Hand-over after the visit to a rescue-equipment supplier

The customer fits out vehicles for police, fire and mountain rescue teams and sells them camera payloads of its own. It wants a folding coaxial drone, with eight rotors in four pairs, to carry those payloads. It will take 300 a year.

**Payload.** 2.27 kg. The customer's mounts clamp onto two round rails, 10 mm in diameter at 60 mm centres. A payload may hang 250 mm below the rails while the craft stands on the ground. In flight, nothing of the craft may stand in its view from 90 mm below the rails downwards. It draws 18 W at battery voltage. The pilot also needs a forward-looking camera; the customer supplies one, 25 x 25 x 22 mm with a wide lens.

**Power.** The vehicles carry chargers for six-cell lithium packs, 22.2 V. The data sheet is to state 3,440 W of motor power. Without payload the craft must hover for 20 minutes and land with a tenth of its charge left. The crew changes the battery without tools.

**Stowage.** Folded and standing on its own feet, with propellers and battery fitted, it goes into a locker 800 mm long, 400 mm wide and 560 mm high. Ready to fly without payload it may weigh 6 kg.

**Handling.** One person opens and locks it without tools, often in gloves. It gets carried at any angle, and nothing folded may swing out. People grab it by the motors: allow for a 50 N sideways push at any of them.

**Flying.** Dry weather, from grass and gravel. If one motor stops, the craft must still come down under control with its payload. Allow for landings at twice the loaded weight, shared by both sides, with the load anywhere along the feet.

## Design

**What the brief comes to in newtons**

I started with a budget of 4.5 kg. The pieces add up to about 5.2 kg before leads. The specification states that, and I size on it: 51 N empty, 73 N with payload. A landing puts 73 N on each leg, at worst at the end of its foot.

**1. Rotors: eight 15 inch propellers, driven directly**

- The motors stand 422 mm apart in front, 455 at the rear and 420 fore and aft. Propellers of 381 mm leave 40 mm between neighbours. A 17 inch propeller (432 mm) would overlap, and longer arms would use up the locker.
- Eight 430 W motors make the 3,440 W.
- At 0.45 N m and 6,500 rpm a rotor takes 306 W. With a figure of merit of 0.62, that gives about 21.6 N, or at most 43 N an arm.
- The payload hangs 82 mm ahead of centre and moves the balance point about 25 mm forward, so a front arm carries 73 x (0.5 + 25/420) / 2 = 20.4 N. Shared by two rotors, that needs about 0.21 N m each, somewhat more for the lower one in the upper's wash, against 0.33 rated. One rotor alone needs 0.42 of its 0.45 peak: perhaps enough to land on, but not to fly on.

**2. Battery: lithium-ion cells in a bay under the deck**

Ideal hover power is 51^1.5 / √(2 x 1.225 x 0.456) = 345 W. At 47% overall, that is 733 W or 33 A. Eighteen 21700 cells give 15 Ah in 76 x 208 x 41.5 mm and 1.42 kg. They supply 180 A, against 144 A with all motors at peak.

**3. All four arms fold to the rear**

- Folding the front arms forwards is simpler, but the craft would then be 971 mm long over its propellers. Folded to the rear (121° in front, 61.5° behind), it is 726 mm.
- The rear arms fold first, and the front propellers then lie outside the rear ones. The deck's 106 mm waist leaves about 6 mm beside each folded front pod.
- Each arm turns on a 6 mm post between two plates. Four disc springs press it against a friction washer with 500 N. At a friction of 0.25, the washer alone holds 500 x 0.25 x 7.8 mm = 1.0 N m, against 0.8 N m from a rear arm's weight.
- A sprung 4 mm pin locks the arm open. A ramp on the arm's root insert lifts the pin as the arm swings out, so opening takes one hand. A 50 N push at a front motor loads the pin with 50 x 163 / 31 = 263 N, or 21 MPa in shear. It meets its slot 2 mm below its guide, so bending governs: 263 x 2 / 6.05 = 87 MPa.

**4. Arms and plates: stiffness decides, not strength**

- The arm is a 22 x 40 x 0.8 box tube in 6061. Thrust stresses it to only 43 x 135 x 20 / 21,070 = 5.5 MPa at the end of the root insert. Sideways, the bare rear tube with 0.375 kg at its tip vibrates at 217 Hz, above the rotors' 108 Hz once a turn, but level with the 217 Hz at which their two blades pass at full speed. The arm's frequency, worked out with the plates, must lie clear of that before release. A round 25 x 0.8 tube would reach 159 Hz and give the pod and lock no flat face.
- The plates are 7075 sheet, 1.5 thick: 72 x 1.5 = 108 kN/mm. Carbon twill 2 mm thick is about as stiff in its plane, stiffer in bending and a quarter lighter. I give that up for metal that bears pins and screws equally well in every direction.

**5. Pods that cool the speed controllers**

Controllers on the deck would send three heavy motor leads each through the folds, and would sit out of the wash. From the pods, two power leads and a thin signal lead per motor pass the fold, and the pod's wall is the heat sink. One M4 bolt clamps the arm's wall between the pod's rib and an insert bonded in the arm's tip, which leads the load into all four walls.

**6. Legs that swing up, locked over centre**

- Fixed legs would stand in the view. A servo straight on the hinge would see 73 N x 53 mm = 3.9 N m in a landing, and it gives 2 N m at its peak.
- Instead a crank and link stand 8° over centre against a stop. The link carries 3.9 / 0.0162 = 240 N, which turns the crank into its stop with 0.45 N m. Bushes in the side plates take the thrust, not the servo.
- Raising a leg takes about 0.15 N m at the crank, against 0.7 rated.
- With the load at the foot's end, the 18 x 0.6 skid sees 73 x 185 / 138 = 98 MPa at the tee's mouth. The hinge's end screws see about 90 MPa.
- Two bearers on the cross tube stand under the bay posts and pass the landing load by the thin gear plate.

**7. Leads**

The arms' leads run inside the tubes, with a slack loop at each fold, a round-edged guard at the tail and a tie on the frame. The pack's leads snap into a clip under the deck. The board feeds the controllers through XT30 plugs and the payload through a 3 A fuse.

**How the pieces are made at 300 a year**

- Plates: routed from one gauge of sheet, with 1.5 mm radii in most slots and broken edges.
- Posts, pins and lock parts: turned, except the lock springs, which are coiled from wire.
- Inserts, clamps, cranks, links and knuckles: milled.
- Pods: sawn from an extrusion, so everything but holes and the arm's opening lies in one section.
- Tubes: drawn stock, sawn and drilled; the arms' windows are milled.
- Tees: moulded in glass-filled nylon, with 0.6° of draft in the tube seats.
- Nose cover, lead guards and lead clip: sintered nylon, without tools.
- Foot buffers: moulded foam.
- Camera bracket: laser-cut and bent sheet.
- Bought: motors, propellers, controllers, servos, bushes, dowels, disc springs, battery, straps, radio and satellite receiver.

**Order of assembly**

1. Fit posts, stops, power board, flight controller and battery plug to the deck.
2. Build each arm: root insert, guard, tip insert, pod, controllers, then the motors on their seats.
3. Build the four locks into the top plate.
4. Lay springs, arms and friction washers on the pivot posts, plug in the leads, tie the rear arms' to the deck, close the top plate and tie the front arms' to it.
5. Add the bridge with the satellite receiver.
6. Hang the front wall and tray, with rails and camera.
7. Build the retracts on the cross tube, servos last; screw the gear under the tray and add the legs.
8. Slide in the battery from behind and strap it. Test the motors first, then fit the propellers.

For service, four screws free a motor seat and give access to the controllers.

**Check against the brief**

- Volume, 300 a year: these processes suit it; the makers' capacity is still to be asked.
- Payload of 2.27 kg on 10 mm rails at 60 mm: met; at twice its weight each rail sees 22.3 x 60 / 4 / 39 = 9 MPa, against some 500 for 7075-T6.
- Hanging room of 250 mm: met, 303 mm.
- View clear from 90 mm down: met; the lowest part of a raised leg is 76 mm below the rails.
- Payload supply of 18 W: met, 3 A x 22.2 V = 67 W.
- Forward camera: fitted, but a wide lens will see the front lower blades, which turn 32 mm above it and reach over 200 mm ahead. It can be tilted down on its two side screws; whether that is enough, or the bracket must also hold it lower, is to be tested with the customer's lens.
- 22.2 V and 3,440 W: met as the motors' rating, which is for 24 V. At 22.2 V, 144 A make 3,197 W.
- Hover of 20 minutes: 24 by the sum above, to be tested. Should leads and stiffer plates bring the craft to 5.9 kg, 24 x (5.2/5.9)^1.5 leaves just 20. With full payload it falls to about 14.
- Battery change without tools: met, with two straps, a snap-in lead clip and a plug.
- Locker: met for size, 726 x 354 x 505 mm with the blades turned along the arms. Missed for safe folding: the battery must be unplugged before the right front arm folds, and if that is forgotten, the arm traps live leads against the deck. Between the deck's waist and the folded arm about 15 mm are free, enough for the two leads. But the plug must then face forwards and the power board's leads turn back to reach it, and that route has to be worked out.
- 6 kg: 5.2 kg before leads and stiffer plates, which may add 0.7 kg at most if the hover is to last; weigh the first craft.
- Opening in gloves: to be tested.
- Folded arms stay put: to be tested, as 1.0 N m against 0.8 rests on an assumed friction. Only the motors' magnets hold the propellers in line with the arms. So two hook-and-loop straps with pull loops for gloved hands come with each craft, and stay on the ground when it flies. One, 50 mm wide and 1.5 m long, runs level round the nose and all four pods; it bears on the plates' wings too, which leaves the front pods about 3 mm of play. The other, 25 mm wide and 0.9 m long, goes upright round the rear arms and all the blades, just behind the tail.
- 50 N push: met, with 87 MPa in the pin, against some 400 for its steel even annealed, and an estimated 19 MPa at the arm's tip, against 276 for 6061-T6.
- One motor stopped: to be tested. The margin at a front arm is 6%, which leads and stiffer plates may use up, so the flight controller must be set to shift load off it: 15 N there, 26 on the other front arm, 21 behind it and 11 diagonally still balance 73 N. Pairs split unevenly, the 26 N as 16 + 10, cancel the lone rotor's torque, so no rotor gives above 16 of its 21.6 N, losses in the wash aside.
- Landing: the pieces worked above hold, the skid with 98 of some 500 MPa and the hinge's screws with 90 of some 250 in shear, if A2-70. The tees, the screws of the leg sockets and the gear plate's bending aren't worked: do that before release, then drop-test the first craft.
- Dry weather: met. Motors and electronics are unsealed, so rain is excluded.
- Grass and gravel: to be tested. The lowest blades turn about 330 mm above the ground, but the open motors may draw in grit.

**Weak spots, all still open**

- The plates give, so the whole frame's first modes are estimated at 24 to 76 Hz, most of them within the rotors' range. The flight controller needs its soft pad and notch filters. Aluminium damps little and can fatigue: tap-test the first craft and sweep its motors through their speeds. A hover turns them at about 59 Hz empty and 70 Hz loaded, and no mode may lie near these or, with two blades, near their doubles. The plates miss that: deck and top plate must be stiffened until none does, and their fatigue life worked out. That costs weight and lifts the lower modes towards these speeds, so tap-test again afterwards.
- The lock pin has 0.25 mm of play in its slot, about 1.3 mm at a front motor. Friction should hold the arm still within it, up to 1.0 / 0.163 = 6 N at the motor, if the assumed 0.25 is right. Should the arm rattle in tests, the slot must be closer.
- The battery plug is the only isolator. The customer must be asked whether its crews need a separate switch.

**To be done next**

The model that follows lacks two changes asked for above: the stiffer plates and the new route for the battery's leads. The two loose straps for the folded craft aren't drawn either.

1. Settle the frame and the leads' route. Both may alter the deck, so no plates are released before.
2. Prove a landing on seven motors with full payload. No craft is delivered before.
3. Order the straps. No craft is delivered without them.

design.py (build123d, millimetres) builds the pieces and their assembly, and ends with product, the parts list, where each made piece names the folder of its shop programs. Its other words: bodies: what moves as one, the first standing still; joins: how the copies of a body hold; joints: a tree, each at 0 in the pose drawn; flexible: thin and springy; stops: copies that meet at the end of a range; loops: pins that close a linkage; springs: their two ends; cables: drawn only; order: each copy with the way it comes from, and how far; show: about six seconds of the product at work; carries: the load of its use; yearly: how many are made in a year; spec: the ratings, loads, sizes and flows of such a product; drives: what moves each axis; tools: tool points with their payload; balances: it walks, flies, swims or balances. Part 1 of 3:

FILE: design.py
import math

from build123d import *

# xFold Spy X8, a folding coaxial multirotor. The nose points to -y; "right" is +x.


def cos(angle):
    return math.cos(math.radians(angle))


def sin(angle):
    return math.sin(math.radians(angle))


def tan(angle):
    return math.tan(math.radians(angle))


def polar(start, length, angle):
    return (start[0] + length * cos(angle), start[1] + length * sin(angle))


# Screws and fits
PITCH = {2: 0.4, 2.5: 0.45, 3: 0.5, 4: 0.7, 8: 0.75}
CLEAR = {2: 2.2, 2.5: 2.7, 3: 3.2, 4: 4.3}
CAP_HEAD = {2: (3.8, 1.5), 2.5: (4.5, 2), 3: (5.5, 2.5), 4: (7, 3)}  # ISO 4762: head, key
BUTTON_HEAD = {3: (5.7, 1.65, 2), 4: (7.6, 2.2, 2.5)}  # ISO 7380: head, height, key
LOCATE = 3.1  # close holes for the screws and spigots of pivots and arm stops
ALUMINIUM_SPACER_D = 6  # outer diameter
ALUMINIUM_SPACER_BORE = 3  # plain bore, or the thread's major diameter
ALUMINIUM_SPACER_L = 6  # length
ALUMINIUM_SPACER_EDGE = 0.2  # edge break outside
ALUMINIUM_SPACER_LEAD = 0.3  # chamfer of the bore
RUBBER_GROMMET_HOLE = 12  # hole in the panel
RUBBER_GROMMET_T = 1.5  # panel thickness
RUBBER_GROMMET_BORE = 8  # bore, for the cable
RUBBER_GROMMET_OD = 16  # flange diameter
RUBBER_GROMMET_F = 2  # flange thickness, each side
RUBBER_GROMMET_H = 5.5  # height over all
RUBBER_GROMMET_SKIN = 0  # skin that closes the bore at the outer face, 0 if open
M3_DEPTH = 7.5
EDGE, LEAD_IN = 0.3, 0.5  # broken edges, and the mouths of bores
BOND, SLIP = 0.3, 0.2  # play of a tube in a bonded seat, and in a bolted one
SHEET = 1.5
ARM_WALL, TUBE_WALL = 0.8, 0.6  # drawn box tube and drawn round tubes

# Legs
SPLAY, LEG_LENGTH, LEG_D = 13, 236, 25
SKID_D, SKID_LENGTH = 18, 432
BUFFER_D, BUFFER_LENGTH, BUFFER_END, BUFFER_GRIP = 32, 32, 4, 1.2
BUFFER_GROOVES, BUFFER_GROOVE_R = (9, 16, 23), 1.5
SOCKET_D, SOCKET_LENGTH, SOCKET_FLOOR, SOCKET_SCREW_X, SOCKET_BOLT = 30, 50, 4.5, 7, 10
TEE_HEIGHT, TEE_FLOOR, TEE_LENGTH, TEE_END_D, TEE_MID_D, TEE_BOLT, TEE_BLEND = 44, 12, 70, 22, 25, 34, 4
TEE_DRAFT, TEE_CROTCH = 0.6, 5.5
KNUCKLE_R, KNUCKLE_FOOT, KNUCKLE_HALF, KNUCKLE_THREAD = 8, 12, 13, 6.3
LUG, LUG_ANGLE, LUG_R, LUG_T, LUG_FILLET = 18, 52, 4.5, 6, 3.5
LEG_TUBE = LEG_LENGTH - KNUCKLE_FOOT - SOCKET_FLOOR - TEE_FLOOR

# Retracts
GEAR_Y, BOX_WIDTH, BOX_X = -7, 38, (48, 120)
HINGE = (108, BUFFER_D / 2 + LEG_LENGTH * cos(SPLAY))
CROSS_D, CROSS_LENGTH, CROSS_ABOVE = 25, 284, 54
CROSS_Z = HINGE[1] + CROSS_ABOVE
END_CAP_D, END_CAP_LENGTH, END_CAP_FLOOR, CUP_CHAMFER = 30, 25, 3, 0.6
CLAMP_X, CLAMP_T, CLAMP_UP, CLAMP_DOWN, CLAMP_SLIT = (58, 114), 8, 16, 18, 1
CLAMP_BOLT_Y, CLAMP_THREAD, CLAMP_SCREW_DOWN = 15.5, 8.5, 14
CRANK, CRANK_ANGLE, CRANK_TRAVEL = 13.5, -4, 135  # 8 degrees over centre with the leg down
CRANK_HUB_R, CRANK_SHAFT_D, CRANK_PLAY, CRANK_END_PLAY = 5.5, 10, 0.05, 0.2
BUSH_BORE, BUSH_D, BUSH_SHANK, BUSH_FLANGE_D, BUSH_FLANGE_T = 8, 10, 2, 15, 1  # flanged plain bush, ISO 3547
LINK, LINK_ANGLE, LINK_W, LINK_T, LINK_BLEND = 38, -12, 6.6, 16, 5
FORK_W, FORK_DEPTHS = LUG_T + 0.4, (13, 9)  # from the crank's pin and from the lug's
DOWEL_D, DOWEL_LEAD, DOWEL_PRESS, DOWEL_PLAY = 4, 0.6, 0.02, 0.05  # ISO 8734, tight in the forks and free in crank and lug
LINK_STOP_D, LINK_STOP_AT = 8, 8
BEARER_T, BEARER_RING_D, BEARER_DEPTH, BEARER_END, BEARER_BLEND = 6, 31, 9.5, 5, 5
LUG_PIN = polar(HINGE, LUG, LUG_ANGLE)
CRANK_PIN = polar(LUG_PIN, -LINK, LINK_ANGLE)
SERVO_AXIS = polar(CRANK_PIN, -CRANK, CRANK_ANGLE)
SERVO_L, SERVO_W, SERVO_UP, SERVO_DOWN, SERVO_END = 40.4, 20, 10, 16, 10.1  # standard low-profile servo case
SERVO_EARS, SERVO_EAR_T, SERVO_HOLES, SERVO_EAR_HOLE, SERVO_COLLAR = 54.5, 2.5, (49.5, 10), 4.4, 1.6
SERVO_MID = SERVO_L / 2 - SERVO_END
SPLINE_D, SPLINE_ROOT, SPLINE_TEETH, SPLINE_H, SPLINE_PLAY = 5.9, 5.4, 25, 3.8, 0.04  # 25T servo spline
SPLINE_DEPTH, SPLINE_PILOT, SERVO_SPACER = 4.2, 6.5, 10
CRANK_SEAT = SERVO_UP + SERVO_COLLAR + 0.2
SERVO_BACK = SHEET + SERVO_SPACER + SERVO_EAR_T
CRANK_MID = BOX_WIDTH / 2 + SERVO_BACK - CRANK_SEAT
CRANK_TOP = CRANK_MID + BOX_WIDTH / 2 + BUSH_SHANK
CRANK_SHOULDERS = [CRANK_MID + s * (BOX_WIDTH / 2 - BUSH_FLANGE_T - CRANK_END_PLAY) for s in (-1, 1)]

# Heights of the plates' undersides
ARM_W, ARM_H, ARM_R = 22, 40, 2
WASHER_D, WASHER_BORE, WASHER_T, END_PLAY = 18, 6.2, 1, 0.3
DISC_D, DISC_BORE, DISC_T, DISC_FITTED, DISCS, DISC_ROOM, ARM_FLOAT = 12.5, 6.2, 0.7, 0.825, 4, 13, 0.7
GAP = ARM_H + 2 * WASHER_T + ARM_FLOAT
GEAR_GAP, BAY = 6, 48
GEAR_Z = CROSS_Z + CLAMP_UP
TRAY_Z = GEAR_Z + SHEET + GEAR_GAP
DECK_Z = TRAY_Z + SHEET + BAY
TOP_Z = DECK_Z + SHEET + GAP
BRIDGE_Z = TOP_Z + SHEET + GAP
ARM_Z = TOP_Z - WASHER_T - ARM_H / 2

# Arms: pivot, heading when open, pivot to motor, pivot to lock, fold. All four fold to the rear.
ARMS = {"front": ((76, -119), -34, 163, 31, 121), "rear": ((63, 121), 28.5, 187, 40, 61.5)}
ARM_TAIL, ARM_TIP, LEAD_HOLE_D, LEAD_HOLE_X = 15, 12, 15, -14.5
SIDE_WINDOW, NOTCH, NOTCH_X, NOTCH_REACH, WINDOW_R = (16, 22), (12, 5.5), -1.5, 14, 4.5  # for the controllers' leads, and the lock pin's way in
PIVOT_D, PIVOT_PLAY, PIVOT_PASS = 6, 0.04, 13.2
INSERT_REACH, INSERT_FLANGE, INSERT_FLOOR, INSERT_WEB, INSERT_END, INSERT_CHAMFER = 52, 5, 2.5, 8, 3, 1
RAMP_X, RAMP_ANGLE, RAMP_DEPTH, RAMP_OFF, LOCK_SLOT = (27, 41), 30, 4.3, 0.5, (5, 4.2)  # greased
GUARD_SIZE, GUARD_WAY, GUARD_PEG = (23, 30, 2.5), (5.4, 20), 2.4
STOP_D, STOP_SPIGOT_D, STOP_SPIGOT = 5, 3, SHEET
STOP_AT = {"front": (24, 24), "rear": (-13, 24)}  # along the open and the folded arm
STOP_PAST = {"front": 1, "rear": 2}  # degrees past the locked place, so that the pin drops in before the arm meets its open stop
STOP_OFF = (ARM_W + STOP_D) / 2

# Arm locks, from the upper face of the top plate
LOCK_THREAD, LOCK_FLANGE_AF, LOCK_FLANGE_T, LOCK_TOP, LOCK_BORE, LOCK_FLOOR = 8, 11, 0.8, 8, 5.7, -0.8
LOCK_NUT_AF, LOCK_NUT_T, LOCK_THREAD_END, LOCK_SEAT = 13, 4, -0.4, 8.05
LOCK_CAP_D, LOCK_CAP_H, LOCK_CAP_ROOM, LOCK_CAP_THREAD, LOCK_CAP_HOLE, LOCK_CAP_CHAMFER = 11, 8, 7, 4.8, 3.3, 1.5
PIN_D, PIN_TIP, PIN_COLLAR_D, PIN_COLLAR_T, PIN_STEM_D, PIN_LIFT = 4, -7.15, 5.5, 0.8, 3.2, 4.8
PIN_PLAY, PIN_RELIEF_D, PIN_RELIEF, PIN_TAPER, PIN_TAPER_ANGLE = 0.05, 1.8, 1, 2.2, 10
KNOB_D, KNOB_H, KNOB_RIM, KNOB_NECK_D, KNOB_SEAT, KNOB_THREAD = 15, 6, 2.6, 6, 14.5, 2.5
SPRING_D, SPRING_WIRE, SPRING_COILS, SPRING_FREE = 5.4, 0.6, 6, 14  # 5 N seated, 13 N lifted
SPRING_FITTED = LOCK_NUT_T + LOCK_CAP_ROOM - LOCK_FLOOR - PIN_COLLAR_T

# Pods; corners are (x, y, radius) of one half
POD_H, POD_HALF, POD_ROOT, POD_WALL, POD_BOLT_X = 48, 24, -31, 3, 2.5
POD_PLAY, POD_SKIN, POD_RIB_W, POD_RIB_VOID, POD_LIP = 0.4, 1.5, 8, (5.4, 10, 2), (1, 1.4)
TIP_INSERT_T, TIP_RIM, TIP_BAR, TIP_WINDOW_R, TIP_THREAD = 8, 1.8, 8, 3.5, 13
POD_OUTLINE = [(POD_ROOT, 18.5, 3), (-8, POD_HALF, 20), (12, POD_HALF, 10), (26, 16, 4)]
POD_FLAT = [(-24, 18.8), (POD_BOLT_X - POD_RIB_W / 2, POD_HALF - POD_SKIN)]  # the wall that cools a speed controller
POD_ROOM = ([(POD_ROOT + POD_WALL, 12.5, 0.5), (POD_FLAT[0][0], 12.5, 2.5), *[(*corner, 1) for corner in POD_FLAT]],
            [(11.6, POD_HALF - POD_SKIN, 8), (19, 18.3, 1), (19, 11, 2.5), (24.5, 11, 1)])  # before and after the rib
POD_SCREWS, POD_THREAD = [(-26.5, 15), (21.5, 13.5)], 7.5

# Motors: outrunner with four M3 on a 25 circle; 27 long to the bell's shoulder, 33 to the propeller seat
MOTOR_D, MOTOR_H, MOTOR_PCD, MOTOR_FOOT, MOTOR_LEAD_X = 44.5, 33, 25, 4, -13.5
CAN_Z, CAN_WALL, BELL_SHOULDER, BELL_SEAT_D, BELL_WINDOWS = (4.6, 21.5), 0.8, 27, 18, 6
STATOR_D, STATOR_Z, SLOTS, POLES, MAGNET_T, TOOTH_W, COIL_END = 38.8, (10, 16), 12, 14, 1.8, 2.4, 2.5
SHAFT_D, BEARING_D, BEARING_W, BEARING_Z, TOWER_D = 4, 12, 4, (1.5, 17), 15  # 604 bearings
CLIP_T, CLIP_GROOVE = 0.6, 3.2  # DIN 6799

# Propellers, bought balanced, 15 x 5 inch: radius, leading edge, trailing edge, blade angle, thickness
BLADE = [(4, 7, 7, 0, 3.6), (12, 7, 7, 0, 3.6), (20, 7.6, 7.8, 5, 3.7), (30, 9.5, 11, 14, 3.9), (42, 13, 15.8, 19, 3.9), (56, 15.2, 18.8, 19, 3.6),
         (72, 16, 19.6, 16, 3.2), (90, 15.8, 18, 13, 2.8), (110, 15, 15.7, 10.5, 2.5), (130, 13.9, 13.5, 9, 2.2), (150, 12.6, 11.2, 8, 2),
         (166, 11.1, 9.2, 7, 1.8), (178, 9.3, 7.6, 6.5, 1.6), (185, 6.9, 6.6, 6, 1.5), (188.5, 4, 5.8, 6, 1.4), (190.5, 0.8, 4.5, 6, 1.3)]
BLADE_LAND = 0.8  # blunt edges
AEROFOIL = [(0, 0), (0.06, 0.5), (0.16, 0.85), (0.32, 1), (0.55, 0.82), (0.8, 0.42), (1, 0)]
HUB_D, HUB_T, HUB_SCREW_X, HUB_BORE = 20, 4, 6, SHAFT_D + 0.1  # two M3, 12 apart, and a 4 mm spigot
PROP_CAP_T, PROP_CAP_CHAMFER = 2.5, 0.6
PROP_ANGLES = {"front right": (52, 60), "front left": (127, 121), "rear right": (127, 124), "rear left": (49, 49)}

# Frame plates; corners are (x, y, radius) of the right half
NOSE_WING = [(45, -130, 180), (101, -153, 7), (115, -129, 8), (84, -109, 60)]
TAIL_WING = [(53, 92, 130), (111, 139.5, 7), (100, 161, 8), (55, 149, 90)]
TOP_OUTLINE = [*NOSE_WING, (60, -77.5, 10), (26, -76, 2), (26, -16, 5), (52, -15, 5), *TAIL_WING]
DECK_OUTLINE = [*NOSE_WING, (53, -68, 40), *TAIL_WING]
TOP_WINDOWS = [[(20, -112, 1.5), (70, -112, 1.5), (56, -99, 3), (20, -99, 1.5)], [(26, 139, 1.5), (26, 129, 3), (38, 129, 10), (50, 139, 1.5)]]
TOP_LEFT_WINDOW = [(-27, 117, 1.5), (-44, 117, 2), (-56, 103, 2), (-49, 71, 2), (-27, 71, 1.5)]
TOP_RIGHT_WINDOW = [(25, 118, 1.5), (25, 107, 4), (48, 107, 8), (51, 118, 1.5)]
SPINE_X = 10
TOP_SLOTS = [(SPINE_X, -112, 8, 12), (SPINE_X, -91, 8, 16), (SPINE_X, -66, 8, 16), (SPINE_X, -42, 8, 16), (SPINE_X, -12, 8, 16), (28.5, -87, 17, 8), (33, 42, 8, 26)]
COVER_PEG, COVER_HOLE, COVER_X, COVER_INSET = (23, -122), 3, 40, 0.8
COVER_FOOT, COVER_WALL, COVER_FLANGE, COVER_PLAY = (32, -127), 1.2, (7, 2), 0.3
TOP_HOLES = [(*COVER_PEG, COVER_HOLE), (27, -79.5, 3), (25, -6, 3), (63, 147.5, 3), (76, 151, 4), (85, 153, 3)]
TIE_BAR, TIE_W, TIE_T, TIE_BUNDLE = 12, 3.6, 1.2, (6.6, 8.2)  # each arm's leads are tied to a bar of top plate or deck
TIES = {"front": (20, -66), "rear": (27, 54)}
DECK_SLOTS = [(0, 70, 2 * TIES["rear"][0] - TIE_BAR, 40), (TIES["rear"][0] + TIE_BAR / 2 + 2, TIES["rear"][1], 4, 8), (0, -64, 30, 50), (0, -14, 24, 30), (0, 110, 36, 24)]
CORNER_R = 1.5
POST_D, FRAME_POSTS = 5, [(0, -122), (32, -9), (29, 143), (0, 143)]
WING_SCREW = (54, -126)  # ends in a nut, as the front arm's leads sweep under it
BAY_POST_D, BAY_X, BAY_END_Y, BAY_GEAR_Y = 8, 44, (-100, 95), (-33, 33)
TRAY_OUTLINE = [(14, -153, 3), (14, -142, 3), (50, -142, 3), (50, 112, 6)]
TRAY_SLOTS = [(28, 0, 16, 50), (28, 45, 16, 20), (28, 96, 16, 18), (0, 0, 22, 50), (0, 72, 22, 64), (0, -67, 34, 58)]
WALL_Y, WALL_W, TAB_X, TAB_W, TAB_PLAY = -125, 54, 16, 10, 0.2
GEAR_OUTLINE = [(50, -40, 6), (60, -29, 6), (119, -29, 3), (119, 14, 10), (112, 37, 4), (52, 42, 10)]
GEAR_WINDOW = [(56, 15, 2), (110, 15, 2), (107, 32, 2), (56, 36.5, 2)]
GEAR_OPENING = (0, 1, 72, 66)  # under the tray
GEAR_VENTS, GEAR_VENT_PITCH, GEAR_VENT = (6, 3), (7.5, 9.5), (4, 7)
BRIDGE_X, BRIDGE_Y, BRIDGE_SIZE = 17, (-27, 97), (43, 134)
BRIDGE_WINDOWS = [(0, -13, 26, 18), (0, 76, 24, 36)]

# Equipment
PUCK_Y, PUCK_D, PUCK_H, PUCK_SCREW_Y = 16, 70, 20, 12
WHIP_AT, WHIP_D, WHIP_H, SMA_D = (19, 122), 6, 86, 6.35  # SMA bulkhead socket
SWITCH_AT, SWITCH_D, COAX_AT = (0, 132), 7, (0, 106)
RADIO_SIZE, RADIO_Y = (30, 78.5, 15), 50
PILOT_SIZE, PILOT_Y, PILOT_PAD = (44, 44, 16), 22, (36, 36, 3)
ESC_SIZE, ESC_PLAY = (17, 5, 34), 0.5
BOARD_SIZE, BOARD_R, BOARD_Y, BOARD_HOLES = (76, 84, 2), 3, -60, 45
BATTERY_PAD_X, BATTERY_PAD_HOLE = 7, 4.8
XT30_SIZE, XT30_POLES, XT30_HOLE, XT30_SOCKET, XT30_PLUG = (10.2, 5.2), 5, 1.8, 8, 11  # XT30 pair
ESC_SOCKETS = {"front": [(33.5, 12, 90), (33.5, 25, 90)], "rear": [(14, 37, 0), (26.5, 37, 0)]}  # x, y, angle on the board
BOARD_PLUGS = {"pilot": (0, 37), "radio": (-33.5, 0), "right servo": (33.5, -21), "left servo": (-33.5, -21), "payload": (-33.5, -34)}
PLUG_SIZE, PLUG_AT, PLUG_POLES = (12, 24, 24), (53, 8), 12
PLUG_FOOT, PLUG_FOOT_HOLES = (9, 20, 3), [(-11, -18), (-11, -6)]
BATTERY_SIZE, BATTERY_Y = (76, 208, 41.5), 24  # two nested rows of nine 21700 cells, and their protection board
BATTERY_PAD, BATTERY_PAD_Y, PAD_R = (36, 150, 3), 20, 4
STRAP_Y, STRAP_W, STRAP_T = (-68, 70), 20, 1.2
MAIN_LEAD_D, MAIN_CLIP_AT, MAIN_CLIP_DROPS = 6.3, (45.3, -58), (13, 21)  # 8 AWG
MAIN_CLIP_W, MAIN_CLIP_LENGTH, MAIN_CLIP_THROAT, MAIN_CLIP_HOLES = 10, 13, 5.2, 6
CAMERA_W, CAMERA_DEPTH, CAMERA_Y, CAMERA_DROP, LENS_D, LENS_LENGTH = 25, 22, -142, 20, 14, 21
BRACKET_T, BRACKET_LENGTH, BRACKET_SCREW_Y, BRACKET_R = 1.5, 20, 5, 4
RAIL_D, RAIL_X, RAIL_Y, RAIL_DROP = 10, 30, (-123, -41), 15  # rails 60 apart
COLLAR_D, COLLAR_T, COLLAR_SLIT, COLLAR_SCREW, GROMMET_LIP = 20, 6, 0.8, (7.5, 2.5), 1
HANGER_Y, HANGER_W, HANGER_T, HANGER_BORE, HANGER_SCREW_X = (-112, -52), 22, 6, 13, 7.5
CAMERA_HOLE_Y, SERVO_HOLE, SEAT_BORE = -110, (45, 62), 8


def both(points):
    """The points and their mirror images in x, each once."""
    return [(s * x, *rest) for x, *rest in points for s in ((1, -1) if x else (1,))]


def whole(half, about="y"):
    """A closed outline from one half."""
    return [*half, *[((-x, y, r) if about == "y" else (x, -y, r)) for x, y, r in reversed(half)]]


def stop_places():
    """The arm stops of the right side, open then folded. The open stop stands a little past the lock; the rear arm meets it with its tail."""
    for end, (pivot, heading, _, _, fold) in ARMS.items():
        for along, angle, side in zip(STOP_AT[end], (heading - STOP_PAST[end], heading + fold), (-90, 90)):
            yield polar(polar(pivot, along, angle), STOP_OFF, angle + (side if along > 0 else -side))


PIVOTS = both([arm[0] for arm in ARMS.values()])
LOCKS = both([polar(pivot, lock, heading) for pivot, heading, _, lock, _ in ARMS.values()])
STOPS = both(stop_places())
BAY_POSTS = both([(BAY_X, y) for y in (*BAY_END_Y, *BAY_GEAR_Y)])
BRIDGE_POSTS = both([(BRIDGE_X, y) for y in BRIDGE_Y])
BOARD_SCREWS = both([(BOARD_HOLES / 2, BOARD_Y + s * BOARD_HOLES / 2) for s in (1, -1)])
HANGER_SCREWS = both([(RAIL_X + s * HANGER_SCREW_X, y) for y in HANGER_Y for s in (1, -1)])
BRACKET_SCREWS = [(0, CAMERA_Y + s * BRACKET_SCREW_Y) for s in (1, -1)]
CLAMP_BOLTS = both([(x, GEAR_Y + s * CLAMP_BOLT_Y) for x in CLAMP_X for s in (1, -1)])
SEAT_SCREWS = [(x, s * y) for x, y in POD_SCREWS for s in (1, -1)]
MOTOR_SCREWS = [polar((0, 0), MOTOR_PCD / 2, 45 + 90 * k) for k in range(4)]
BOX_SCREWS = [(x, CROSS_Z - CLAMP_SCREW_DOWN) for x in CLAMP_X]
SERVO_SCREWS = [(SERVO_AXIS[0] + SERVO_MID + a * SERVO_HOLES[0] / 2, SERVO_AXIS[1] + b * SERVO_HOLES[1] / 2) for a in (1, -1) for b in (1, -1)]
LINK_STOP = polar(polar(CRANK_PIN, LINK_STOP_AT, LINK_ANGLE), (LINK_W + LINK_STOP_D) / 2, LINK_ANGLE + 90)
KNUCKLE_LUG = polar((0, 0), LUG, LUG_ANGLE - SPLAY)
DECK_GROMMETS = [(0, CAMERA_HOLE_Y), *both([SERVO_HOLE])]
ESC_POLES = [polar((s * x, y), pole * XT30_POLES / 2, angle) for x, y, angle in sum(ESC_SOCKETS.values(), []) for s in (1, -1) for pole in (1, -1)]
PLUG_SCREWS = [(PLUG_AT[0] + x, PLUG_AT[1] + y) for x, y in PLUG_FOOT_HOLES]
MAIN_CLIP_FIXINGS = [(MAIN_CLIP_AT[0], MAIN_CLIP_AT[1] + s * MAIN_CLIP_HOLES / 2) for s in (-1, 1)]  # screw, peg
BEARER_BOLTS = [y - GEAR_Y for y in BAY_GEAR_Y]


def rounded(corners):
    """A sketch through corners (x, y, radius)."""
    with BuildSketch() as shape:
        Polygon(*[c[:2] for c in corners], align=None)
        for x, y, radius in corners:
            if radius:
                fillet(shape.vertices().sort_by_distance((x, y, 0))[0], radius)
    face = shape.sketch.face()
    return face if face.normal_at().Z > 0 else -face


def half_section(points):
    """A sketch of (radius, z) for a revolve about z."""
    return Plane.XZ * rounded([(*p, 0)[:3] for p in points])


def tapped(d, depth):
    """What drill and tap take out of a blind hole, from z = 0 down."""
    core, end = (d - PITCH[d]) / 2, depth + 2 * PITCH[d]
    with BuildPart() as hole:
        revolve(half_section([(0, 0), (d / 2, 0), (d / 2, -depth), (core, -depth), (core, -end), (0, -end - 0.6 * core)]), Axis.Z)
    return hole.part


def peg(d, height):
    with BuildPart() as part:
        revolve(half_section([(0, 0), (d / 2, 0), (d / 2, height - LEAD_IN), (d / 2 - LEAD_IN, height), (0, height)]), Axis.Z)
    return part.part


def vee(length, depth, slope):
    """What a pointed cutter takes out along x, from z = 0 down."""
    reach = depth / tan(slope)
    with BuildPart() as groove:
        extrude(half_section([(-reach, 0), (reach, 0), (0, -depth)]).rotate(Axis.Z, 90), amount=length / 2, both=True)
        with GridLocations(length, 0, 2, 1):
            Cone(0, reach, depth, rotation=(0, 0, 90), align=(Align.CENTER, Align.CENTER, Align.MAX))
    return groove.part


def at(point, z=(0, 0, 1), x=None):
    """A place whose z axis points that way."""
    return Location(Plane(point, x or ((0, 1, 0) if abs(z[0]) > 0.9 else (1, 0, 0)), z))


def cut_bore(d, length):
    """A through bore about z, centred on the origin, with a lead-in at each end."""
    with Locations(at((0, 0, length / 2)), at((0, 0, -length / 2), (0, 0, -1))):
        CounterSinkHole(d / 2, d / 2 + LEAD_IN, length, 90)


def cut_holes(points, d):
    with Locations(*points):
        Circle(d / 2, mode=Mode.SUBTRACT)


def cut_slots(slots):
    for x, y, width, length in slots:
        with Locations((x, y)):
            RectangleRounded(width, length, CORNER_R, mode=Mode.SUBTRACT)


def cut_tab_slots():
    with Locations(*both([(TAB_X, WALL_Y)])):
        SlotCenterToCenter(TAB_W + TAB_PLAY, SHEET + TAB_PLAY, mode=Mode.SUBTRACT)


# Frame. Every cut edge of plates and tubes is deburred before anodising
def make_top_plate():
    with BuildPart() as plate:
        with BuildSketch():
            add(rounded(whole(TOP_OUTLINE)))
            for window in (*TOP_WINDOWS, *[[(-x, y, r) for x, y, r in w] for w in TOP_WINDOWS], TOP_LEFT_WINDOW, TOP_RIGHT_WINDOW):
                add(rounded(window), mode=Mode.SUBTRACT)
            cut_slots(both(TOP_SLOTS))
            for x, y, d in both(TOP_HOLES):
                cut_holes([(x, y)], d)
            cut_holes([*both([*FRAME_POSTS, WING_SCREW]), *BRIDGE_POSTS], CLEAR[3])
            cut_holes([*PIVOTS, *STOPS], LOCATE)
            cut_holes(LOCKS, LOCK_SEAT)  # reamed: each locates a lock body
            cut_holes([WHIP_AT], 6.5)
            cut_holes([SWITCH_AT], SWITCH_D + 0.2)
            cut_holes([COAX_AT], RUBBER_GROMMET_HOLE)
        extrude(amount=SHEET)
    return plate.part


def make_deck():
    with BuildPart() as plate:
        with BuildSketch():
            add(rounded(whole(DECK_OUTLINE)))
            cut_slots(both(DECK_SLOTS))
            cut_tab_slots()
            cut_holes([*both(FRAME_POSTS), *BAY_POSTS, *BOARD_SCREWS, *PLUG_SCREWS, *MAIN_CLIP_FIXINGS], CLEAR[3])
            cut_holes([*PIVOTS, *STOPS], LOCATE)
            cut_holes(DECK_GROMMETS, RUBBER_GROMMET_HOLE)
            cut_holes(both([COVER_FOOT]), COVER_HOLE)
        extrude(amount=SHEET)
    return plate.part


def make_tray():
    with BuildPart() as plate:
        with BuildSketch():
            add(rounded(whole(TRAY_OUTLINE)))
            cut_slots(both(TRAY_SLOTS))
            cut_slots(both([((BATTERY_SIZE[0] + STRAP_T) / 2, y, 4, STRAP_W + 3) for y in STRAP_Y]))
            cut_tab_slots()
            cut_holes([*BAY_POSTS, *HANGER_SCREWS, *BRACKET_SCREWS], CLEAR[3])
            cut_holes([(0, CAMERA_HOLE_Y)], RUBBER_GROMMET_HOLE)
        extrude(amount=SHEET)
    return plate.part


def make_nose_wall():
    """Stands on tabs between tray and deck, and closes the battery bay in front."""
    half, tab, relief = BAY / 2 - TAB_PLAY / 2, BAY / 2 + SHEET - TAB_PLAY, 1.2
    with BuildPart() as plate:
        with BuildSketch():
            RectangleRounded(WALL_W, 2 * half, 1)
            with GridLocations(2 * TAB_X, 0, 2, 1):
                Rectangle(TAB_W, 2 * tab)
            cut_holes(both([(TAB_X + a * (TAB_W / 2 + relief), b * half) for a in (1, -1) for b in (1, -1)]), 2 * relief)
            cut_slots([(0, half, 9, 6)])  # clears the nose post's screw
        extrude(amount=SHEET)
    return plate.part


def make_nose_cover():
    """Closes the nose between deck and top plate: a sleeve round the nose post, and two flanges, each with two pegs in its plate."""
    height, outline, post_at = GAP - COVER_PLAY, rounded(whole(DECK_OUTLINE)), FRAME_POSTS[0]
    nose_y, sleeve = NOSE_WING[0][1] + COVER_INSET + COVER_WALL / 2, (POST_D + COVER_PLAY) / 2
    with BuildPart() as cover:
        with BuildSketch():
            add(Pos(0, COVER_INSET) * outline)
            add(Pos(0, COVER_INSET + COVER_FLANGE[0]) * outline, mode=Mode.SUBTRACT)
            with Locations((0, nose_y)):
                Rectangle(2 * COVER_X, 4 * COVER_FLANGE[0], mode=Mode.INTERSECT)
            with Locations(*both([COVER_PEG])):
                Circle(COVER_FLANGE[0] / 2)
        extrude(amount=height)
        extrude(Pos(0, COVER_INSET + COVER_WALL, COVER_FLANGE[1]) * outline, amount=height - 2 * COVER_FLANGE[1], mode=Mode.SUBTRACT)
        with BuildSketch():
            with Locations((0, nose_y)):
                Rectangle(COVER_WALL, post_at[1] - nose_y, align=(Align.CENTER, Align.MIN))
            with Locations(post_at):
                Circle(sleeve + 1)
        extrude(amount=height)
        with Locations(post_at):
            Hole(sleeve)
        with Locations(*both([(*COVER_PEG, height)]), *[at((x, y, 0), (0, 0, -1)) for x, y in both([COVER_FOOT])]):
            add(peg(COVER_HOLE - COVER_PLAY, SHEET))
    return cover.part


def make_lead_clip():
    """Hangs under the deck, y up. The two battery leads snap in from the side."""
    seat, half, throat = (MAIN_LEAD_D + 0.3) / 2, MAIN_CLIP_W / 2, MAIN_CLIP_THROAT / 2
    with BuildPart() as clip:
        with BuildSketch():
            add(rounded(whole([(half, -MAIN_CLIP_DROPS[-1] - seat - 2, 2), (half, 0, 0)])))
            with Locations(*[(0, -drop) for drop in MAIN_CLIP_DROPS]):
                Circle(seat, mode=Mode.SUBTRACT)
                add(rounded(whole([(0, throat, 0), (seat, throat, 1), (half, seat, 0)], "x")), mode=Mode.SUBTRACT)
        extrude(amount=MAIN_CLIP_LENGTH / 2, both=True)
        with Locations(at((0, 0, -MAIN_CLIP_HOLES / 2), (0, 1, 0))):
            add(peg(3 - SLIP, SHEET - SLIP))
        with Locations(at((0, 0, MAIN_CLIP_HOLES / 2), (0, 1, 0))):
            Hole(2.3 / 2, MAIN_CLIP_DROPS[0] - seat - 1)  # for a 2.9 tapping screw
    return clip.part


def make_bridge():
    with BuildPart() as plate:
        with BuildSketch():
            with Locations((0, sum(BRIDGE_Y) / 2)):
                RectangleRounded(*BRIDGE_SIZE, 4)
            cut_slots(BRIDGE_WINDOWS)
            cut_holes([*BRIDGE_POSTS, *[(0, PUCK_Y + s * PUCK_SCREW_Y) for s in (1, -1)]], CLEAR[3])
        extrude(amount=SHEET)
    return plate.part


def post(d, length):
    with BuildPart() as part:
        with BuildSketch():
            Circle(d / 2)
        extrude(amount=length)
        chamfer(part.edges().filter_by(GeomType.CIRCLE), EDGE)
        with Locations(at((0, 0, 0), (0, 0, -1)), at((0, 0, length))):
            add(tapped(3, M3_DEPTH), mode=Mode.SUBTRACT)
    return part.part


def make_frame_post():
    return post(POST_D, GAP)


def make_bay_post():
    return post(BAY_POST_D, BAY)


def make_pivot_post():
    return post(PIVOT_D - PIVOT_PLAY, GAP)


def make_leg_pin():
    return post(PIVOT_D - PIVOT_PLAY, BOX_WIDTH)


STOP_TIP = [(STOP_SPIGOT_D / 2 - EDGE, GAP + STOP_SPIGOT), (STOP_SPIGOT_D / 2, GAP + STOP_SPIGOT - EDGE), (STOP_SPIGOT_D / 2, GAP), (STOP_D / 2, GAP)]


def make_stop():
    """Screwed to the deck; its spigot stands in the top plate."""
    with BuildPart() as stop:
        revolve(half_section([(0, GAP + STOP_SPIGOT), *STOP_TIP, (STOP_D / 2, EDGE), (STOP_D / 2 - EDGE, 0), (0, 0)]), Axis.Z)
        with Locations(at((0, 0, 0), (0, 0, -1))):
            add(tapped(3, M3_DEPTH), mode=Mode.SUBTRACT)
    return stop.part


def make_link_stop():
    return post(LINK_STOP_D, BOX_WIDTH)


def ring(outer, inner, height):
    with BuildPart() as part:
        with BuildSketch():
            Circle(outer / 2)
            Circle(inner / 2, mode=Mode.SUBTRACT)
        extrude(amount=height)
    return part.part


def pad(size):
    with BuildPart() as part:
        with BuildSketch():
            RectangleRounded(size[0], size[1], PAD_R)
        extrude(amount=size[2])
    return part.part


def make_battery_pad():
    return pad(BATTERY_PAD)


def make_pilot_pad():
    return pad(PILOT_PAD)


def make_power_board():
    with BuildPart() as board:
        with BuildSketch():
            RectangleRounded(*BOARD_SIZE[:2], BOARD_R)
            with GridLocations(BOARD_HOLES, BOARD_HOLES, 2, 2):
                Circle(CLEAR[3] / 2, mode=Mode.SUBTRACT)
            cut_holes(both([(BATTERY_PAD_X, 0)]), BATTERY_PAD_HOLE)
            cut_holes(ESC_POLES, XT30_HOLE)
        extrude(amount=BOARD_SIZE[2])
    return board.part


def make_camera_bracket():
    outer = CAMERA_W + 2 * BRACKET_T
    with BuildPart() as bracket:
        with BuildSketch(Plane.XZ):
            add(rounded(whole([(outer / 2, -CAMERA_DROP - BRACKET_LENGTH / 2, 0), (outer / 2, 0, 2 * BRACKET_T)])))
            add(rounded(whole([(CAMERA_W / 2, -2 * CAMERA_DROP, 0), (CAMERA_W / 2, -BRACKET_T, BRACKET_T)])), mode=Mode.SUBTRACT)
        extrude(amount=BRACKET_LENGTH / 2, both=True)
        fillet(bracket.edges().filter_by(Axis.X).group_by(Axis.Z)[0], BRACKET_R)
        with Locations(at((outer / 2, 0, -CAMERA_DROP), (1, 0, 0))):
            Hole(CLEAR[2] / 2)
        with GridLocations(0, 2 * BRACKET_SCREW_Y, 1, 2):
            Hole(CLEAR[3] / 2)
    return bracket.part


def make_rail():
    return ring(RAIL_D, RAIL_D - 2 * TUBE_WALL, RAIL_Y[1] - RAIL_Y[0])


def make_rail_hanger():
    with BuildPart() as hanger:
        with BuildSketch():
            add(rounded(whole([(HANGER_W / 2, -HANGER_W / 2 + 1, 9), (HANGER_W / 2, RAIL_DROP, 0)])))
            Circle(HANGER_BORE / 2, mode=Mode.SUBTRACT)
        extrude(amount=HANGER_T)
        with Locations(*[at((s * HANGER_SCREW_X, RAIL_DROP, HANGER_T / 2), (0, 1, 0)) for s in (1, -1)]):
            add(tapped(3, M3_DEPTH), mode=Mode.SUBTRACT)
    return hanger.part


# Arms: x runs from the pivot to the motor
def arm_tube(end):
    _, _, length, lock, _ = ARMS[end]
    with BuildPart() as tube:
        with BuildSketch(Plane.YZ.offset(-ARM_TAIL)):
            RectangleRounded(ARM_W, ARM_H, ARM_R)
            RectangleRounded(ARM_W - 2 * ARM_WALL, ARM_H - 2 * ARM_WALL, ARM_R - ARM_WALL, mode=Mode.SUBTRACT)
        extrude(amount=ARM_TAIL + length + ARM_TIP)
        Hole(PIVOT_PASS / 2)
        with BuildSketch(Plane.XZ.offset(ARM_W / 2)):
            with Locations(*[(lock + NOTCH_X, s * ARM_H / 2) for s in (1, -1)]):  # in both corners: a left arm is a right one turned over
                RectangleRounded(NOTCH[0], 2 * NOTCH[1], WINDOW_R)
        extrude(amount=-NOTCH_REACH, mode=Mode.SUBTRACT)
        with BuildSketch(Plane.XZ):
            with Locations((length + LEAD_HOLE_X, 0)):
                RectangleRounded(*SIDE_WINDOW, WINDOW_R)
        extrude(amount=ARM_W, both=True, mode=Mode.SUBTRACT)
        with Locations((length + LEAD_HOLE_X, 0, 0)):
            Hole(LEAD_HOLE_D / 2)
        with Locations(at((length + POD_BOLT_X, -ARM_W / 2, 0), (0, -1, 0))):
            Hole(CLEAR[4] / 2, ARM_W / 2)
    return tube.part


def make_front_arm():
    return arm_tube("front")


def make_rear_arm():
    return arm_tube("rear")


INSERT_W, INSERT_H = ARM_W - 2 * ARM_WALL - BOND, ARM_H - 2 * ARM_WALL - BOND
INSERT_ROOM, INSERT_ROOM_Z = INSERT_H - INSERT_FLANGE - INSERT_FLOOR, (INSERT_FLOOR - INSERT_FLANGE) / 2
INSERT_WINDOW = (INSERT_REACH - INSERT_END - PIVOT_D, INSERT_ROOM, 4)
INSERT_WINDOW_X = PIVOT_D + INSERT_WINDOW[0] / 2
DISC_SINK = DISCS * DISC_FITTED - ARM_FLOAT - (ARM_H - INSERT_H) / 2
LEAD_WAY_Y = (INSERT_WEB + INSERT_W) / 4


def make_root_insert():
    """Bonded in the arm's root: a post round the pivot, a flange above and a thinner floor below, a cable way on each side.
    As the arm opens, a ramp lifts the lock pin, which then drops into its slot."""
    with BuildPart() as insert:
        with BuildSketch(Plane.YZ.offset(-ARM_TAIL)):
            Rectangle(INSERT_W, INSERT_H)
        extrude(amount=ARM_TAIL + INSERT_REACH)
        chamfer(insert.edges().filter_by(Axis.X), INSERT_CHAMFER)
        with BuildSketch(Plane.YZ):
            with Locations(*both([((INSERT_WEB + ARM_W) / 2, INSERT_ROOM_Z)])):
                Rectangle(ARM_W, INSERT_ROOM)
        extrude(amount=INSERT_REACH, both=True, mode=Mode.SUBTRACT)
        with BuildSketch(Plane.XZ):
            with Locations((INSERT_WINDOW_X, INSERT_ROOM_Z)):
                RectangleRounded(*INSERT_WINDOW)
        extrude(amount=ARM_W, both=True, mode=Mode.SUBTRACT)
        with Locations(at((0, 0, -INSERT_H / 2), (0, 0, -1))):
            Hole(DISC_ROOM / 2, DISC_SINK)
        with Locations(at((0, 0, INSERT_H / 2)), at((0, 0, DISC_SINK - INSERT_H / 2), (0, 0, -1))):
            CounterSinkHole(PIVOT_D / 2, PIVOT_D / 2 + LEAD_IN, INSERT_H / 2, 90)
        with BuildSketch(Plane.XY.offset(INSERT_H / 2)):
            with Locations(*[(arm[3], 0) for arm in ARMS.values()]):
                SlotOverall(*LOCK_SLOT)
        extrude(amount=-2 * INSERT_FLANGE, mode=Mode.SUBTRACT)
        with Locations(*[(arm[3], 0, INSERT_H / 2) for arm in ARMS.values()]):
            add(vee(LOCK_SLOT[0] - LOCK_SLOT[1], LOCK_SLOT[1] / 2 + EDGE, 45), mode=Mode.SUBTRACT)
        with Locations(*[(sum(RAMP_X) / 2, s * (INSERT_W / 2 + RAMP_OFF), INSERT_H / 2) for s in (1, -1)]):
            add(vee(RAMP_X[1] - RAMP_X[0], RAMP_DEPTH, RAMP_ANGLE), mode=Mode.SUBTRACT)
        with Locations(at((-ARM_TAIL, 0, 0), (-1, 0, 0))):
            add(tapped(3, M3_DEPTH), mode=Mode.SUBTRACT)
    return insert.part


def make_lead_guard():
    """Covers the sawn tail of the arm, so that the leads bend over round edges only. Each way passes an XT30 plug."""
    width, height, thickness = GUARD_SIZE
    with BuildPart() as guard:
        with BuildSketch():
            RectangleRounded(width, height, 2)
            with GridLocations(2 * LEAD_WAY_Y, 0, 2, 1):
                RectangleRounded(*GUARD_WAY, 2, mode=Mode.SUBTRACT)
        extrude(amount=thickness)
        fillet([edge for wire in guard.faces().sort_by(Axis.Z)[-1].inner_wires() for edge in wire.edges()], 1)
        Hole(CLEAR[3] / 2)
        with Locations(at((0, 0, 0), (0, 0, -1))):
            with GridLocations(2 * LEAD_WAY_Y, INSERT_H - 2 * INSERT_FLANGE - GUARD_PEG - SLIP, 2, 2):
                add(peg(GUARD_PEG, 2))
    return guard.part

def pod_section():
    """A screw port in each corner, two lips for each speed controller, and on one side a hollow rib that the arm lies against."""
    (root, tip), (a, b) = POD_ROOM, (POD_BOLT_X - POD_RIB_W / 2, POD_BOLT_X + POD_RIB_W / 2)
    rib = [(a, ARM_W / 2, 1), (b, ARM_W / 2, 1), (b, POD_HALF - POD_SKIN, 1)]
    with BuildSketch() as section:
        add(rounded(whole(POD_OUTLINE, "x")))
        add(rounded([*root, *rib, *tip, *[(x, -y, r) for x, y, r in reversed(root + tip)]]), mode=Mode.SUBTRACT)
        with Locations((POD_BOLT_X, POD_HALF - POD_SKIN)):
            RectangleRounded(*POD_RIB_VOID, align=(Align.CENTER, Align.MAX), mode=Mode.SUBTRACT)
        with Locations(*[esc_place(s) * Pos(0, s * ESC_SIZE[1] / 2) for s in (1, -1)]):
            with GridLocations(ESC_SIZE[0] + ESC_PLAY + POD_LIP[0], 0, 2, 1):
                SlotOverall(2 * POD_LIP[1], POD_LIP[0], rotation=90)
    return section.sketch


def make_pod():
    """Slides onto the arm. One bolt, through the rib and tightened to 1.5 N m, clamps the arm's wall between the rib and the tip insert.
    It stands in the propellers' wash, and is the heat sink of the two speed controllers beside the arm."""
    with BuildPart() as pod:
        extrude(pod_section(), amount=POD_H / 2, both=True)
        with BuildSketch(Plane.YZ.offset(POD_ROOT)):
            RectangleRounded(ARM_W + POD_PLAY, ARM_H + POD_PLAY, ARM_R)
        extrude(amount=POD_WALL + 1, mode=Mode.SUBTRACT)
        with Locations(*[at((x, y, s * POD_H / 2), (0, 0, s)) for x, y in SEAT_SCREWS for s in (1, -1)]):
            add(tapped(2.5, POD_THREAD), mode=Mode.SUBTRACT)
        with BuildSketch(Plane.XZ):
            with Locations((POD_BOLT_X, 0)):
                Circle(CLEAR[4] / 2)
        extrude(amount=-POD_HALF, mode=Mode.SUBTRACT)
    return pod.part


TIP_WINDOW = ((INSERT_H - TIP_BAR) / 2 - TIP_RIM, INSERT_W - 2 * TIP_RIM, TIP_WINDOW_R)
TIP_WINDOWS = both([((TIP_BAR + TIP_WINDOW[0]) / 2, 0)])


def make_tip_insert():
    """Bonded in the arm's tip with epoxy, and drawn against the drilled wall by the pod's bolt while that cures.
    It keeps the thin tube square and leads the pod's loads into all four walls."""
    with BuildPart() as insert:
        with BuildSketch():
            RectangleRounded(INSERT_H, INSERT_W, ARM_R)
            with Locations(*TIP_WINDOWS):
                RectangleRounded(*TIP_WINDOW, mode=Mode.SUBTRACT)
        extrude(amount=TIP_INSERT_T / 2, both=True)
        chamfer(insert.faces().sort_by(Axis.Z)[-1].outer_wire().edges(), LEAD_IN)
        with Locations(at((0, INSERT_W / 2, 0), (0, 1, 0))):
            add(tapped(4, TIP_THREAD), mode=Mode.SUBTRACT)
    return insert.part


def make_motor_seat():
    with BuildPart() as plate:
        with BuildSketch():
            add(rounded(whole(POD_OUTLINE, "x")))
            cut_holes(MOTOR_SCREWS, CLEAR[3])
            cut_holes(SEAT_SCREWS, CLEAR[2.5])
            cut_holes([(0, 0)], SEAT_BORE)
            cut_slots([(LEAD_HOLE_X, 0, 6.5, 14.5)])  # passes an MR30 plug
        extrude(amount=SHEET)
    return plate.part


# Arm lock: a sprung pin that drops into the root insert
LOCK_BOTTOM = -SHEET - LOCK_FLANGE_T
LOCK_BODY_PROFILE = [(LOCK_THREAD / 2 - 0.5, LOCK_TOP), (LOCK_THREAD / 2, LOCK_TOP - 0.5), (LOCK_THREAD / 2, -SHEET)]
PIN_SHOULDER = LOCK_NUT_T + LOCK_CAP_ROOM - PIN_LIFT
PIN_TOP = KNOB_SEAT + KNOB_H - 0.5
PIN_R = (PIN_D - PIN_PLAY) / 2
PIN_UPPER_PROFILE = [(KNOB_THREAD / 2 - 0.35, PIN_TOP), (KNOB_THREAD / 2, PIN_TOP - 0.35), (KNOB_THREAD / 2, KNOB_SEAT), (PIN_STEM_D / 2, KNOB_SEAT), (PIN_STEM_D / 2, PIN_SHOULDER), (PIN_R, PIN_SHOULDER),
                     (PIN_R, LOCK_FLOOR + PIN_COLLAR_T), (PIN_COLLAR_D / 2, LOCK_FLOOR + PIN_COLLAR_T)]
PIN_NOSE_R = PIN_R - (PIN_TAPER - EDGE) * tan(PIN_TAPER_ANGLE)
PIN_LOWER_PROFILE = [(PIN_COLLAR_D / 2, LOCK_FLOOR), (PIN_R, LOCK_FLOOR), (PIN_R, PIN_TIP + PIN_TAPER), (PIN_NOSE_R, PIN_TIP + EDGE), (PIN_NOSE_R - EDGE / tan(RAMP_ANGLE), PIN_TIP)]
KNOB_PROFILE = [(KNOB_NECK_D / 2, 0), (KNOB_NECK_D / 2, KNOB_H - KNOB_RIM - 1.4), (KNOB_D / 2, KNOB_H - KNOB_RIM), (KNOB_D / 2, KNOB_H - 0.8), (KNOB_D / 2 - 1.2, KNOB_H)]


def make_lock_body():
    """Its plain shank locates it in the top plate, and a spanner holds its hexagon while the nut is tightened."""
    with BuildPart() as body:
        revolve(half_section([(0, LOCK_TOP), *LOCK_BODY_PROFILE, (0, -SHEET)]), Axis.Z)
        with BuildSketch(Plane.XY.offset(LOCK_BOTTOM)):
            RegularPolygon(LOCK_FLANGE_AF / 2, 6, major_radius=False)
        extrude(amount=LOCK_FLANGE_T)
        with Locations((0, 0, LOCK_TOP)):
            CounterBoreHole(PIN_D / 2, LOCK_BORE / 2, LOCK_TOP - LOCK_FLOOR)
    return body.part


def make_lock_cap():
    with BuildPart() as cap:
        with BuildSketch():
            Circle(LOCK_CAP_D / 2)
        extrude(amount=LOCK_CAP_H)
        chamfer(cap.edges().sort_by(Axis.Z)[-1], LOCK_CAP_CHAMFER)
        with Locations(at((0, 0, 0), (0, 0, -1))):
            CounterBoreHole(LOCK_CAP_HOLE / 2, (LOCK_THREAD - PITCH[8]) / 2, LOCK_CAP_ROOM)
            Hole(LOCK_THREAD / 2, LOCK_CAP_THREAD)
    return cap.part


def make_lock_pin():
    with BuildPart() as pin:
        revolve(half_section([(0, PIN_TOP), *PIN_UPPER_PROFILE, *PIN_LOWER_PROFILE, (0, PIN_TIP)]), Axis.Z)
        with BuildSketch(Plane.XY.offset(KNOB_SEAT)):
            Circle(PIN_D / 2)
            Circle(PIN_RELIEF_D / 2, mode=Mode.SUBTRACT)
        extrude(amount=PIN_RELIEF, mode=Mode.SUBTRACT)
    return pin.part


def make_knob():
    with BuildPart() as knob:
        revolve(half_section([(0, 0), *KNOB_PROFILE, (0, KNOB_H)]), Axis.Z)
        Hole(KNOB_THREAD / 2)
    return knob.part


def make_lock_spring():
    return ring(SPRING_D, SPRING_D - 2 * SPRING_WIRE, SPRING_FITTED)


# Propellers
def blade_section(radius, lead, trail, angle, thickness):
    """The aerofoil at one radius; the chord runs through the middle of both edges."""
    crown = thickness - BLADE_LAND
    belly = 0.5 - 0.35 * min(angle / 14 if radius < 30 else 1, 1)
    ys = [lead - u * (lead + trail) for u, _ in AEROFOIL]
    rise = tan(angle)
    upper = [(radius, y, y * rise + BLADE_LAND / 2 + crown * (1 - belly) * h) for y, (_, h) in zip(ys, AEROFOIL)]
    lower = [(radius, y, y * rise - BLADE_LAND / 2 - crown * belly * h) for y, (_, h) in zip(ys, AEROFOIL)][::-1]
    steps = [u for u, _ in AEROFOIL]
    return Wire([Edge.make_spline(upper, parameters=steps), Edge.make_line(upper[-1], lower[0]),
                 Edge.make_spline(lower, parameters=[1 - u for u in steps[::-1]]), Edge.make_line(lower[-1], upper[0])])


def make_propeller_ccw():
    with BuildPart() as propeller:
        Cylinder(HUB_D / 2, HUB_T)
        with PolarLocations(0, 2):
            add(Solid.make_loft([blade_section(*row) for row in BLADE]))
        Hole(HUB_BORE / 2)
        with GridLocations(2 * HUB_SCREW_X, 0, 2, 1):
            Hole(CLEAR[3] / 2)
    return propeller.part


def make_propeller_cw():
    blank = make_propeller_ccw()
    with BuildPart() as propeller:
        mirror(blank, Plane.XZ)
    return propeller.part


def make_propeller_cap():
    with BuildPart() as cap:
        with BuildSketch():
            Circle(HUB_D / 2)
            with GridLocations(2 * HUB_SCREW_X, 0, 2, 1):
                Circle(CLEAR[3] / 2, mode=Mode.SUBTRACT)
        extrude(amount=PROP_CAP_T)
        chamfer(cap.edges().group_by(Axis.Z)[-1].sort_by(SortBy.LENGTH)[-1], PROP_CAP_CHAMFER)
    return cap.part


# Landing gear
def make_gear_plate():
    with BuildPart() as plate:
        with BuildSketch():
            add(rounded(whole(GEAR_OUTLINE)))
            for s in (1, -1):
                add(rounded([(s * x, y, r) for x, y, r in GEAR_WINDOW]), mode=Mode.SUBTRACT)
            with Locations(*both([(sum(CLAMP_X) / 2, GEAR_Y)])):
                with GridLocations(*GEAR_VENT_PITCH, *GEAR_VENTS):
                    RectangleRounded(*GEAR_VENT, CORNER_R, mode=Mode.SUBTRACT)
            cut_slots([GEAR_OPENING])
            cut_holes([*CLAMP_BOLTS, *both([(BAY_X, y) for y in BAY_GEAR_Y])], CLEAR[3])
        extrude(amount=SHEET)
    return plate.part


def make_gear_bearer():
    """Bonded on the cross tube under two bay posts: it takes the landing load past the gear plate."""
    start, end = BEARER_BOLTS[0] - BEARER_END, BEARER_BOLTS[1] + BEARER_END
    with BuildPart() as bearer:
        with BuildSketch() as outline:
            with Locations(((start + end) / 2, CLAMP_UP - BEARER_DEPTH / 2)):
                RectangleRounded(end - start, BEARER_DEPTH, 1)
            Circle(BEARER_RING_D / 2)
            fillet(outline.vertices().sort_by_distance((0, CLAMP_UP - BEARER_DEPTH, 0))[:2], BEARER_BLEND)
        extrude(amount=BEARER_T / 2, both=True)
        cut_bore(CROSS_D + BOND, BEARER_T)
        with Locations(*[at((x, CLAMP_UP, 0), (0, 1, 0)) for x in BEARER_BOLTS]):
            Hole(CLEAR[3] / 2)
    return bearer.part


def make_cross_tube():
    return ring(CROSS_D, CROSS_D - 2 * TUBE_WALL, CROSS_LENGTH)


def make_end_cap():
    with BuildPart() as cap:
        with BuildSketch():
            Circle(END_CAP_D / 2)
        extrude(amount=END_CAP_LENGTH)
        chamfer(cap.edges().filter_by(GeomType.CIRCLE), CUP_CHAMFER)
        with Locations((0, 0, END_CAP_LENGTH)):
            CounterSinkHole((CROSS_D + BOND) / 2, (CROSS_D + BOND) / 2 + LEAD_IN, END_CAP_LENGTH - END_CAP_FLOOR, 90)
    return cap.part


def make_tube_clamp():
    """Both bolts hang it from the gear plate, and the one across the slit draws it shut. The cheeks are screwed to its sides."""
    with BuildPart() as clamp:
        with BuildSketch():
            with Locations((0, (CLAMP_UP - CLAMP_DOWN) / 2)):
                Rectangle(BOX_WIDTH, CLAMP_UP + CLAMP_DOWN)
            Circle(CROSS_D / 2, mode=Mode.SUBTRACT)
            Rectangle(BOX_WIDTH, CLAMP_SLIT, align=(Align.MIN, Align.CENTER), mode=Mode.SUBTRACT)
        extrude(amount=CLAMP_T)
        for s in (1, -1):
            with Locations(at((s * CLAMP_BOLT_Y, CLAMP_UP, CLAMP_T / 2), (0, 1, 0))):
                add(tapped(3, CLAMP_UP + CLAMP_THREAD), mode=Mode.SUBTRACT)
                Hole(CLEAR[3] / 2, CLAMP_UP)
            with Locations(at((s * BOX_WIDTH / 2, -CLAMP_SCREW_DOWN, CLAMP_T / 2), (s, 0, 0))):
                add(tapped(3, M3_DEPTH), mode=Mode.SUBTRACT)
    return clamp.part


def cheek(servo):
    """A side plate of the retract box, drawn about the leg's hinge."""
    inner, outer, top, floor = BOX_X[0] - HINGE[0], BOX_X[1] - HINGE[0], CROSS_ABOVE + CLAMP_UP - 1, 8
    from_hinge = lambda points: [(x - HINGE[0], z - HINGE[1]) for x, z in points]
    with BuildPart() as plate:
        with BuildSketch():
            add(rounded([(inner, top, 2), (inner, floor, 3), (-22, floor, 6), (-9, -9, 7), (9, -9, 7), (outer, floor, 10), (outer, top, 2)]))
            cut_holes([(0, 0), *from_hinge([*BOX_SCREWS, LINK_STOP, *SERVO_SCREWS * servo])], CLEAR[3])
            cut_holes(from_hinge([SERVO_AXIS]), BUSH_D)
        extrude(amount=SHEET)
    return plate.part


def make_front_cheek():
    return cheek(servo=False)


def make_rear_cheek():
    return cheek(servo=True)


def spline(play=0):
    return [polar((0, 0), ((SPLINE_ROOT if k % 2 else SPLINE_D) + play) / 2, 180 * k / SPLINE_TEETH) for k in range(2 * SPLINE_TEETH)]


def lever(hub_r, end, end_r):
    """A sketch of two circles and their tangents, the first at the origin."""
    heading, length = math.degrees(math.atan2(end[1], end[0])), math.hypot(*end)
    turn = math.degrees(math.acos((hub_r - end_r) / length))
    a, b, c, d = polar((0, 0), hub_r, heading - turn), polar(end, end_r, heading - turn), polar(end, end_r, heading + turn), polar((0, 0), hub_r, heading + turn)
    with BuildSketch() as shape:
        with BuildLine():
            Line(a, b)
            ThreePointArc(b, polar(end, end_r, heading), c)
            Line(c, d)
            ThreePointArc(d, polar((0, 0), -hub_r, heading), a)
        make_face()
    return shape.sketch


def make_crank():
    """Runs in a bush in each cheek, and these take the link's thrust. The servo's spline, in its rear end, only turns it."""
    shaft, journal, pilot, (rear, front) = CRANK_SHAFT_D / 2, (BUSH_BORE - CRANK_PLAY) / 2, SPLINE_ROOT / 2, CRANK_SHOULDERS
    with BuildPart() as crank:
        revolve(half_section([(0, 0), (journal - EDGE, 0), (journal, EDGE), (journal, rear), (shaft, rear), (shaft, front), (journal, front),
                              (journal, CRANK_TOP - EDGE), (journal - EDGE, CRANK_TOP), (0, CRANK_TOP)]), Axis.Z)
        extrude(Pos(0, 0, CRANK_MID) * lever(CRANK_HUB_R, (CRANK, 0), LUG_R), amount=LUG_T / 2, both=True)
        revolve(half_section([(0, 0), (pilot, 0), (pilot, SPLINE_PILOT), (0, SPLINE_PILOT + 0.6 * pilot)]), Axis.Z, mode=Mode.SUBTRACT)
        with BuildSketch():
            Polygon(*spline(SPLINE_PLAY), align=None)
        extrude(amount=SPLINE_DEPTH, mode=Mode.SUBTRACT)
        with Locations((CRANK, 0, CRANK_MID)):
            Hole((DOWEL_D + DOWEL_PLAY) / 2)
    return crank.part


LINK_EYES = [(0, 0), (LINK, 0)]
FORK_FLOORS = (FORK_DEPTHS[0], LINK - FORK_DEPTHS[1])


def make_link():
    """Forked at both ends, so that each pin is in double shear."""
    with BuildPart() as link:
        with BuildSketch() as outline:
            Rectangle(LINK, LINK_W, align=(Align.MIN, Align.CENTER))
            with Locations(*LINK_EYES):
                Circle(LUG_R)
            fillet([v for v in outline.vertices() if abs(abs(v.Y) - LINK_W / 2) < 0.01], LINK_BLEND)
        extrude(amount=LINK_T / 2, both=True)
        for floor, side in zip(FORK_FLOORS, (Align.MAX, Align.MIN)):
            with Locations((floor, 0, 0)):
                Box(LINK, 4 * LUG_R, FORK_W, align=(side, Align.CENTER, Align.CENTER), mode=Mode.SUBTRACT)
        with Locations(*[(x, y, LINK_T / 2) for x, y in LINK_EYES]):
            CounterSinkHole((DOWEL_D - DOWEL_PRESS) / 2, DOWEL_D / 2 + EDGE, None, 90)
    return link.part
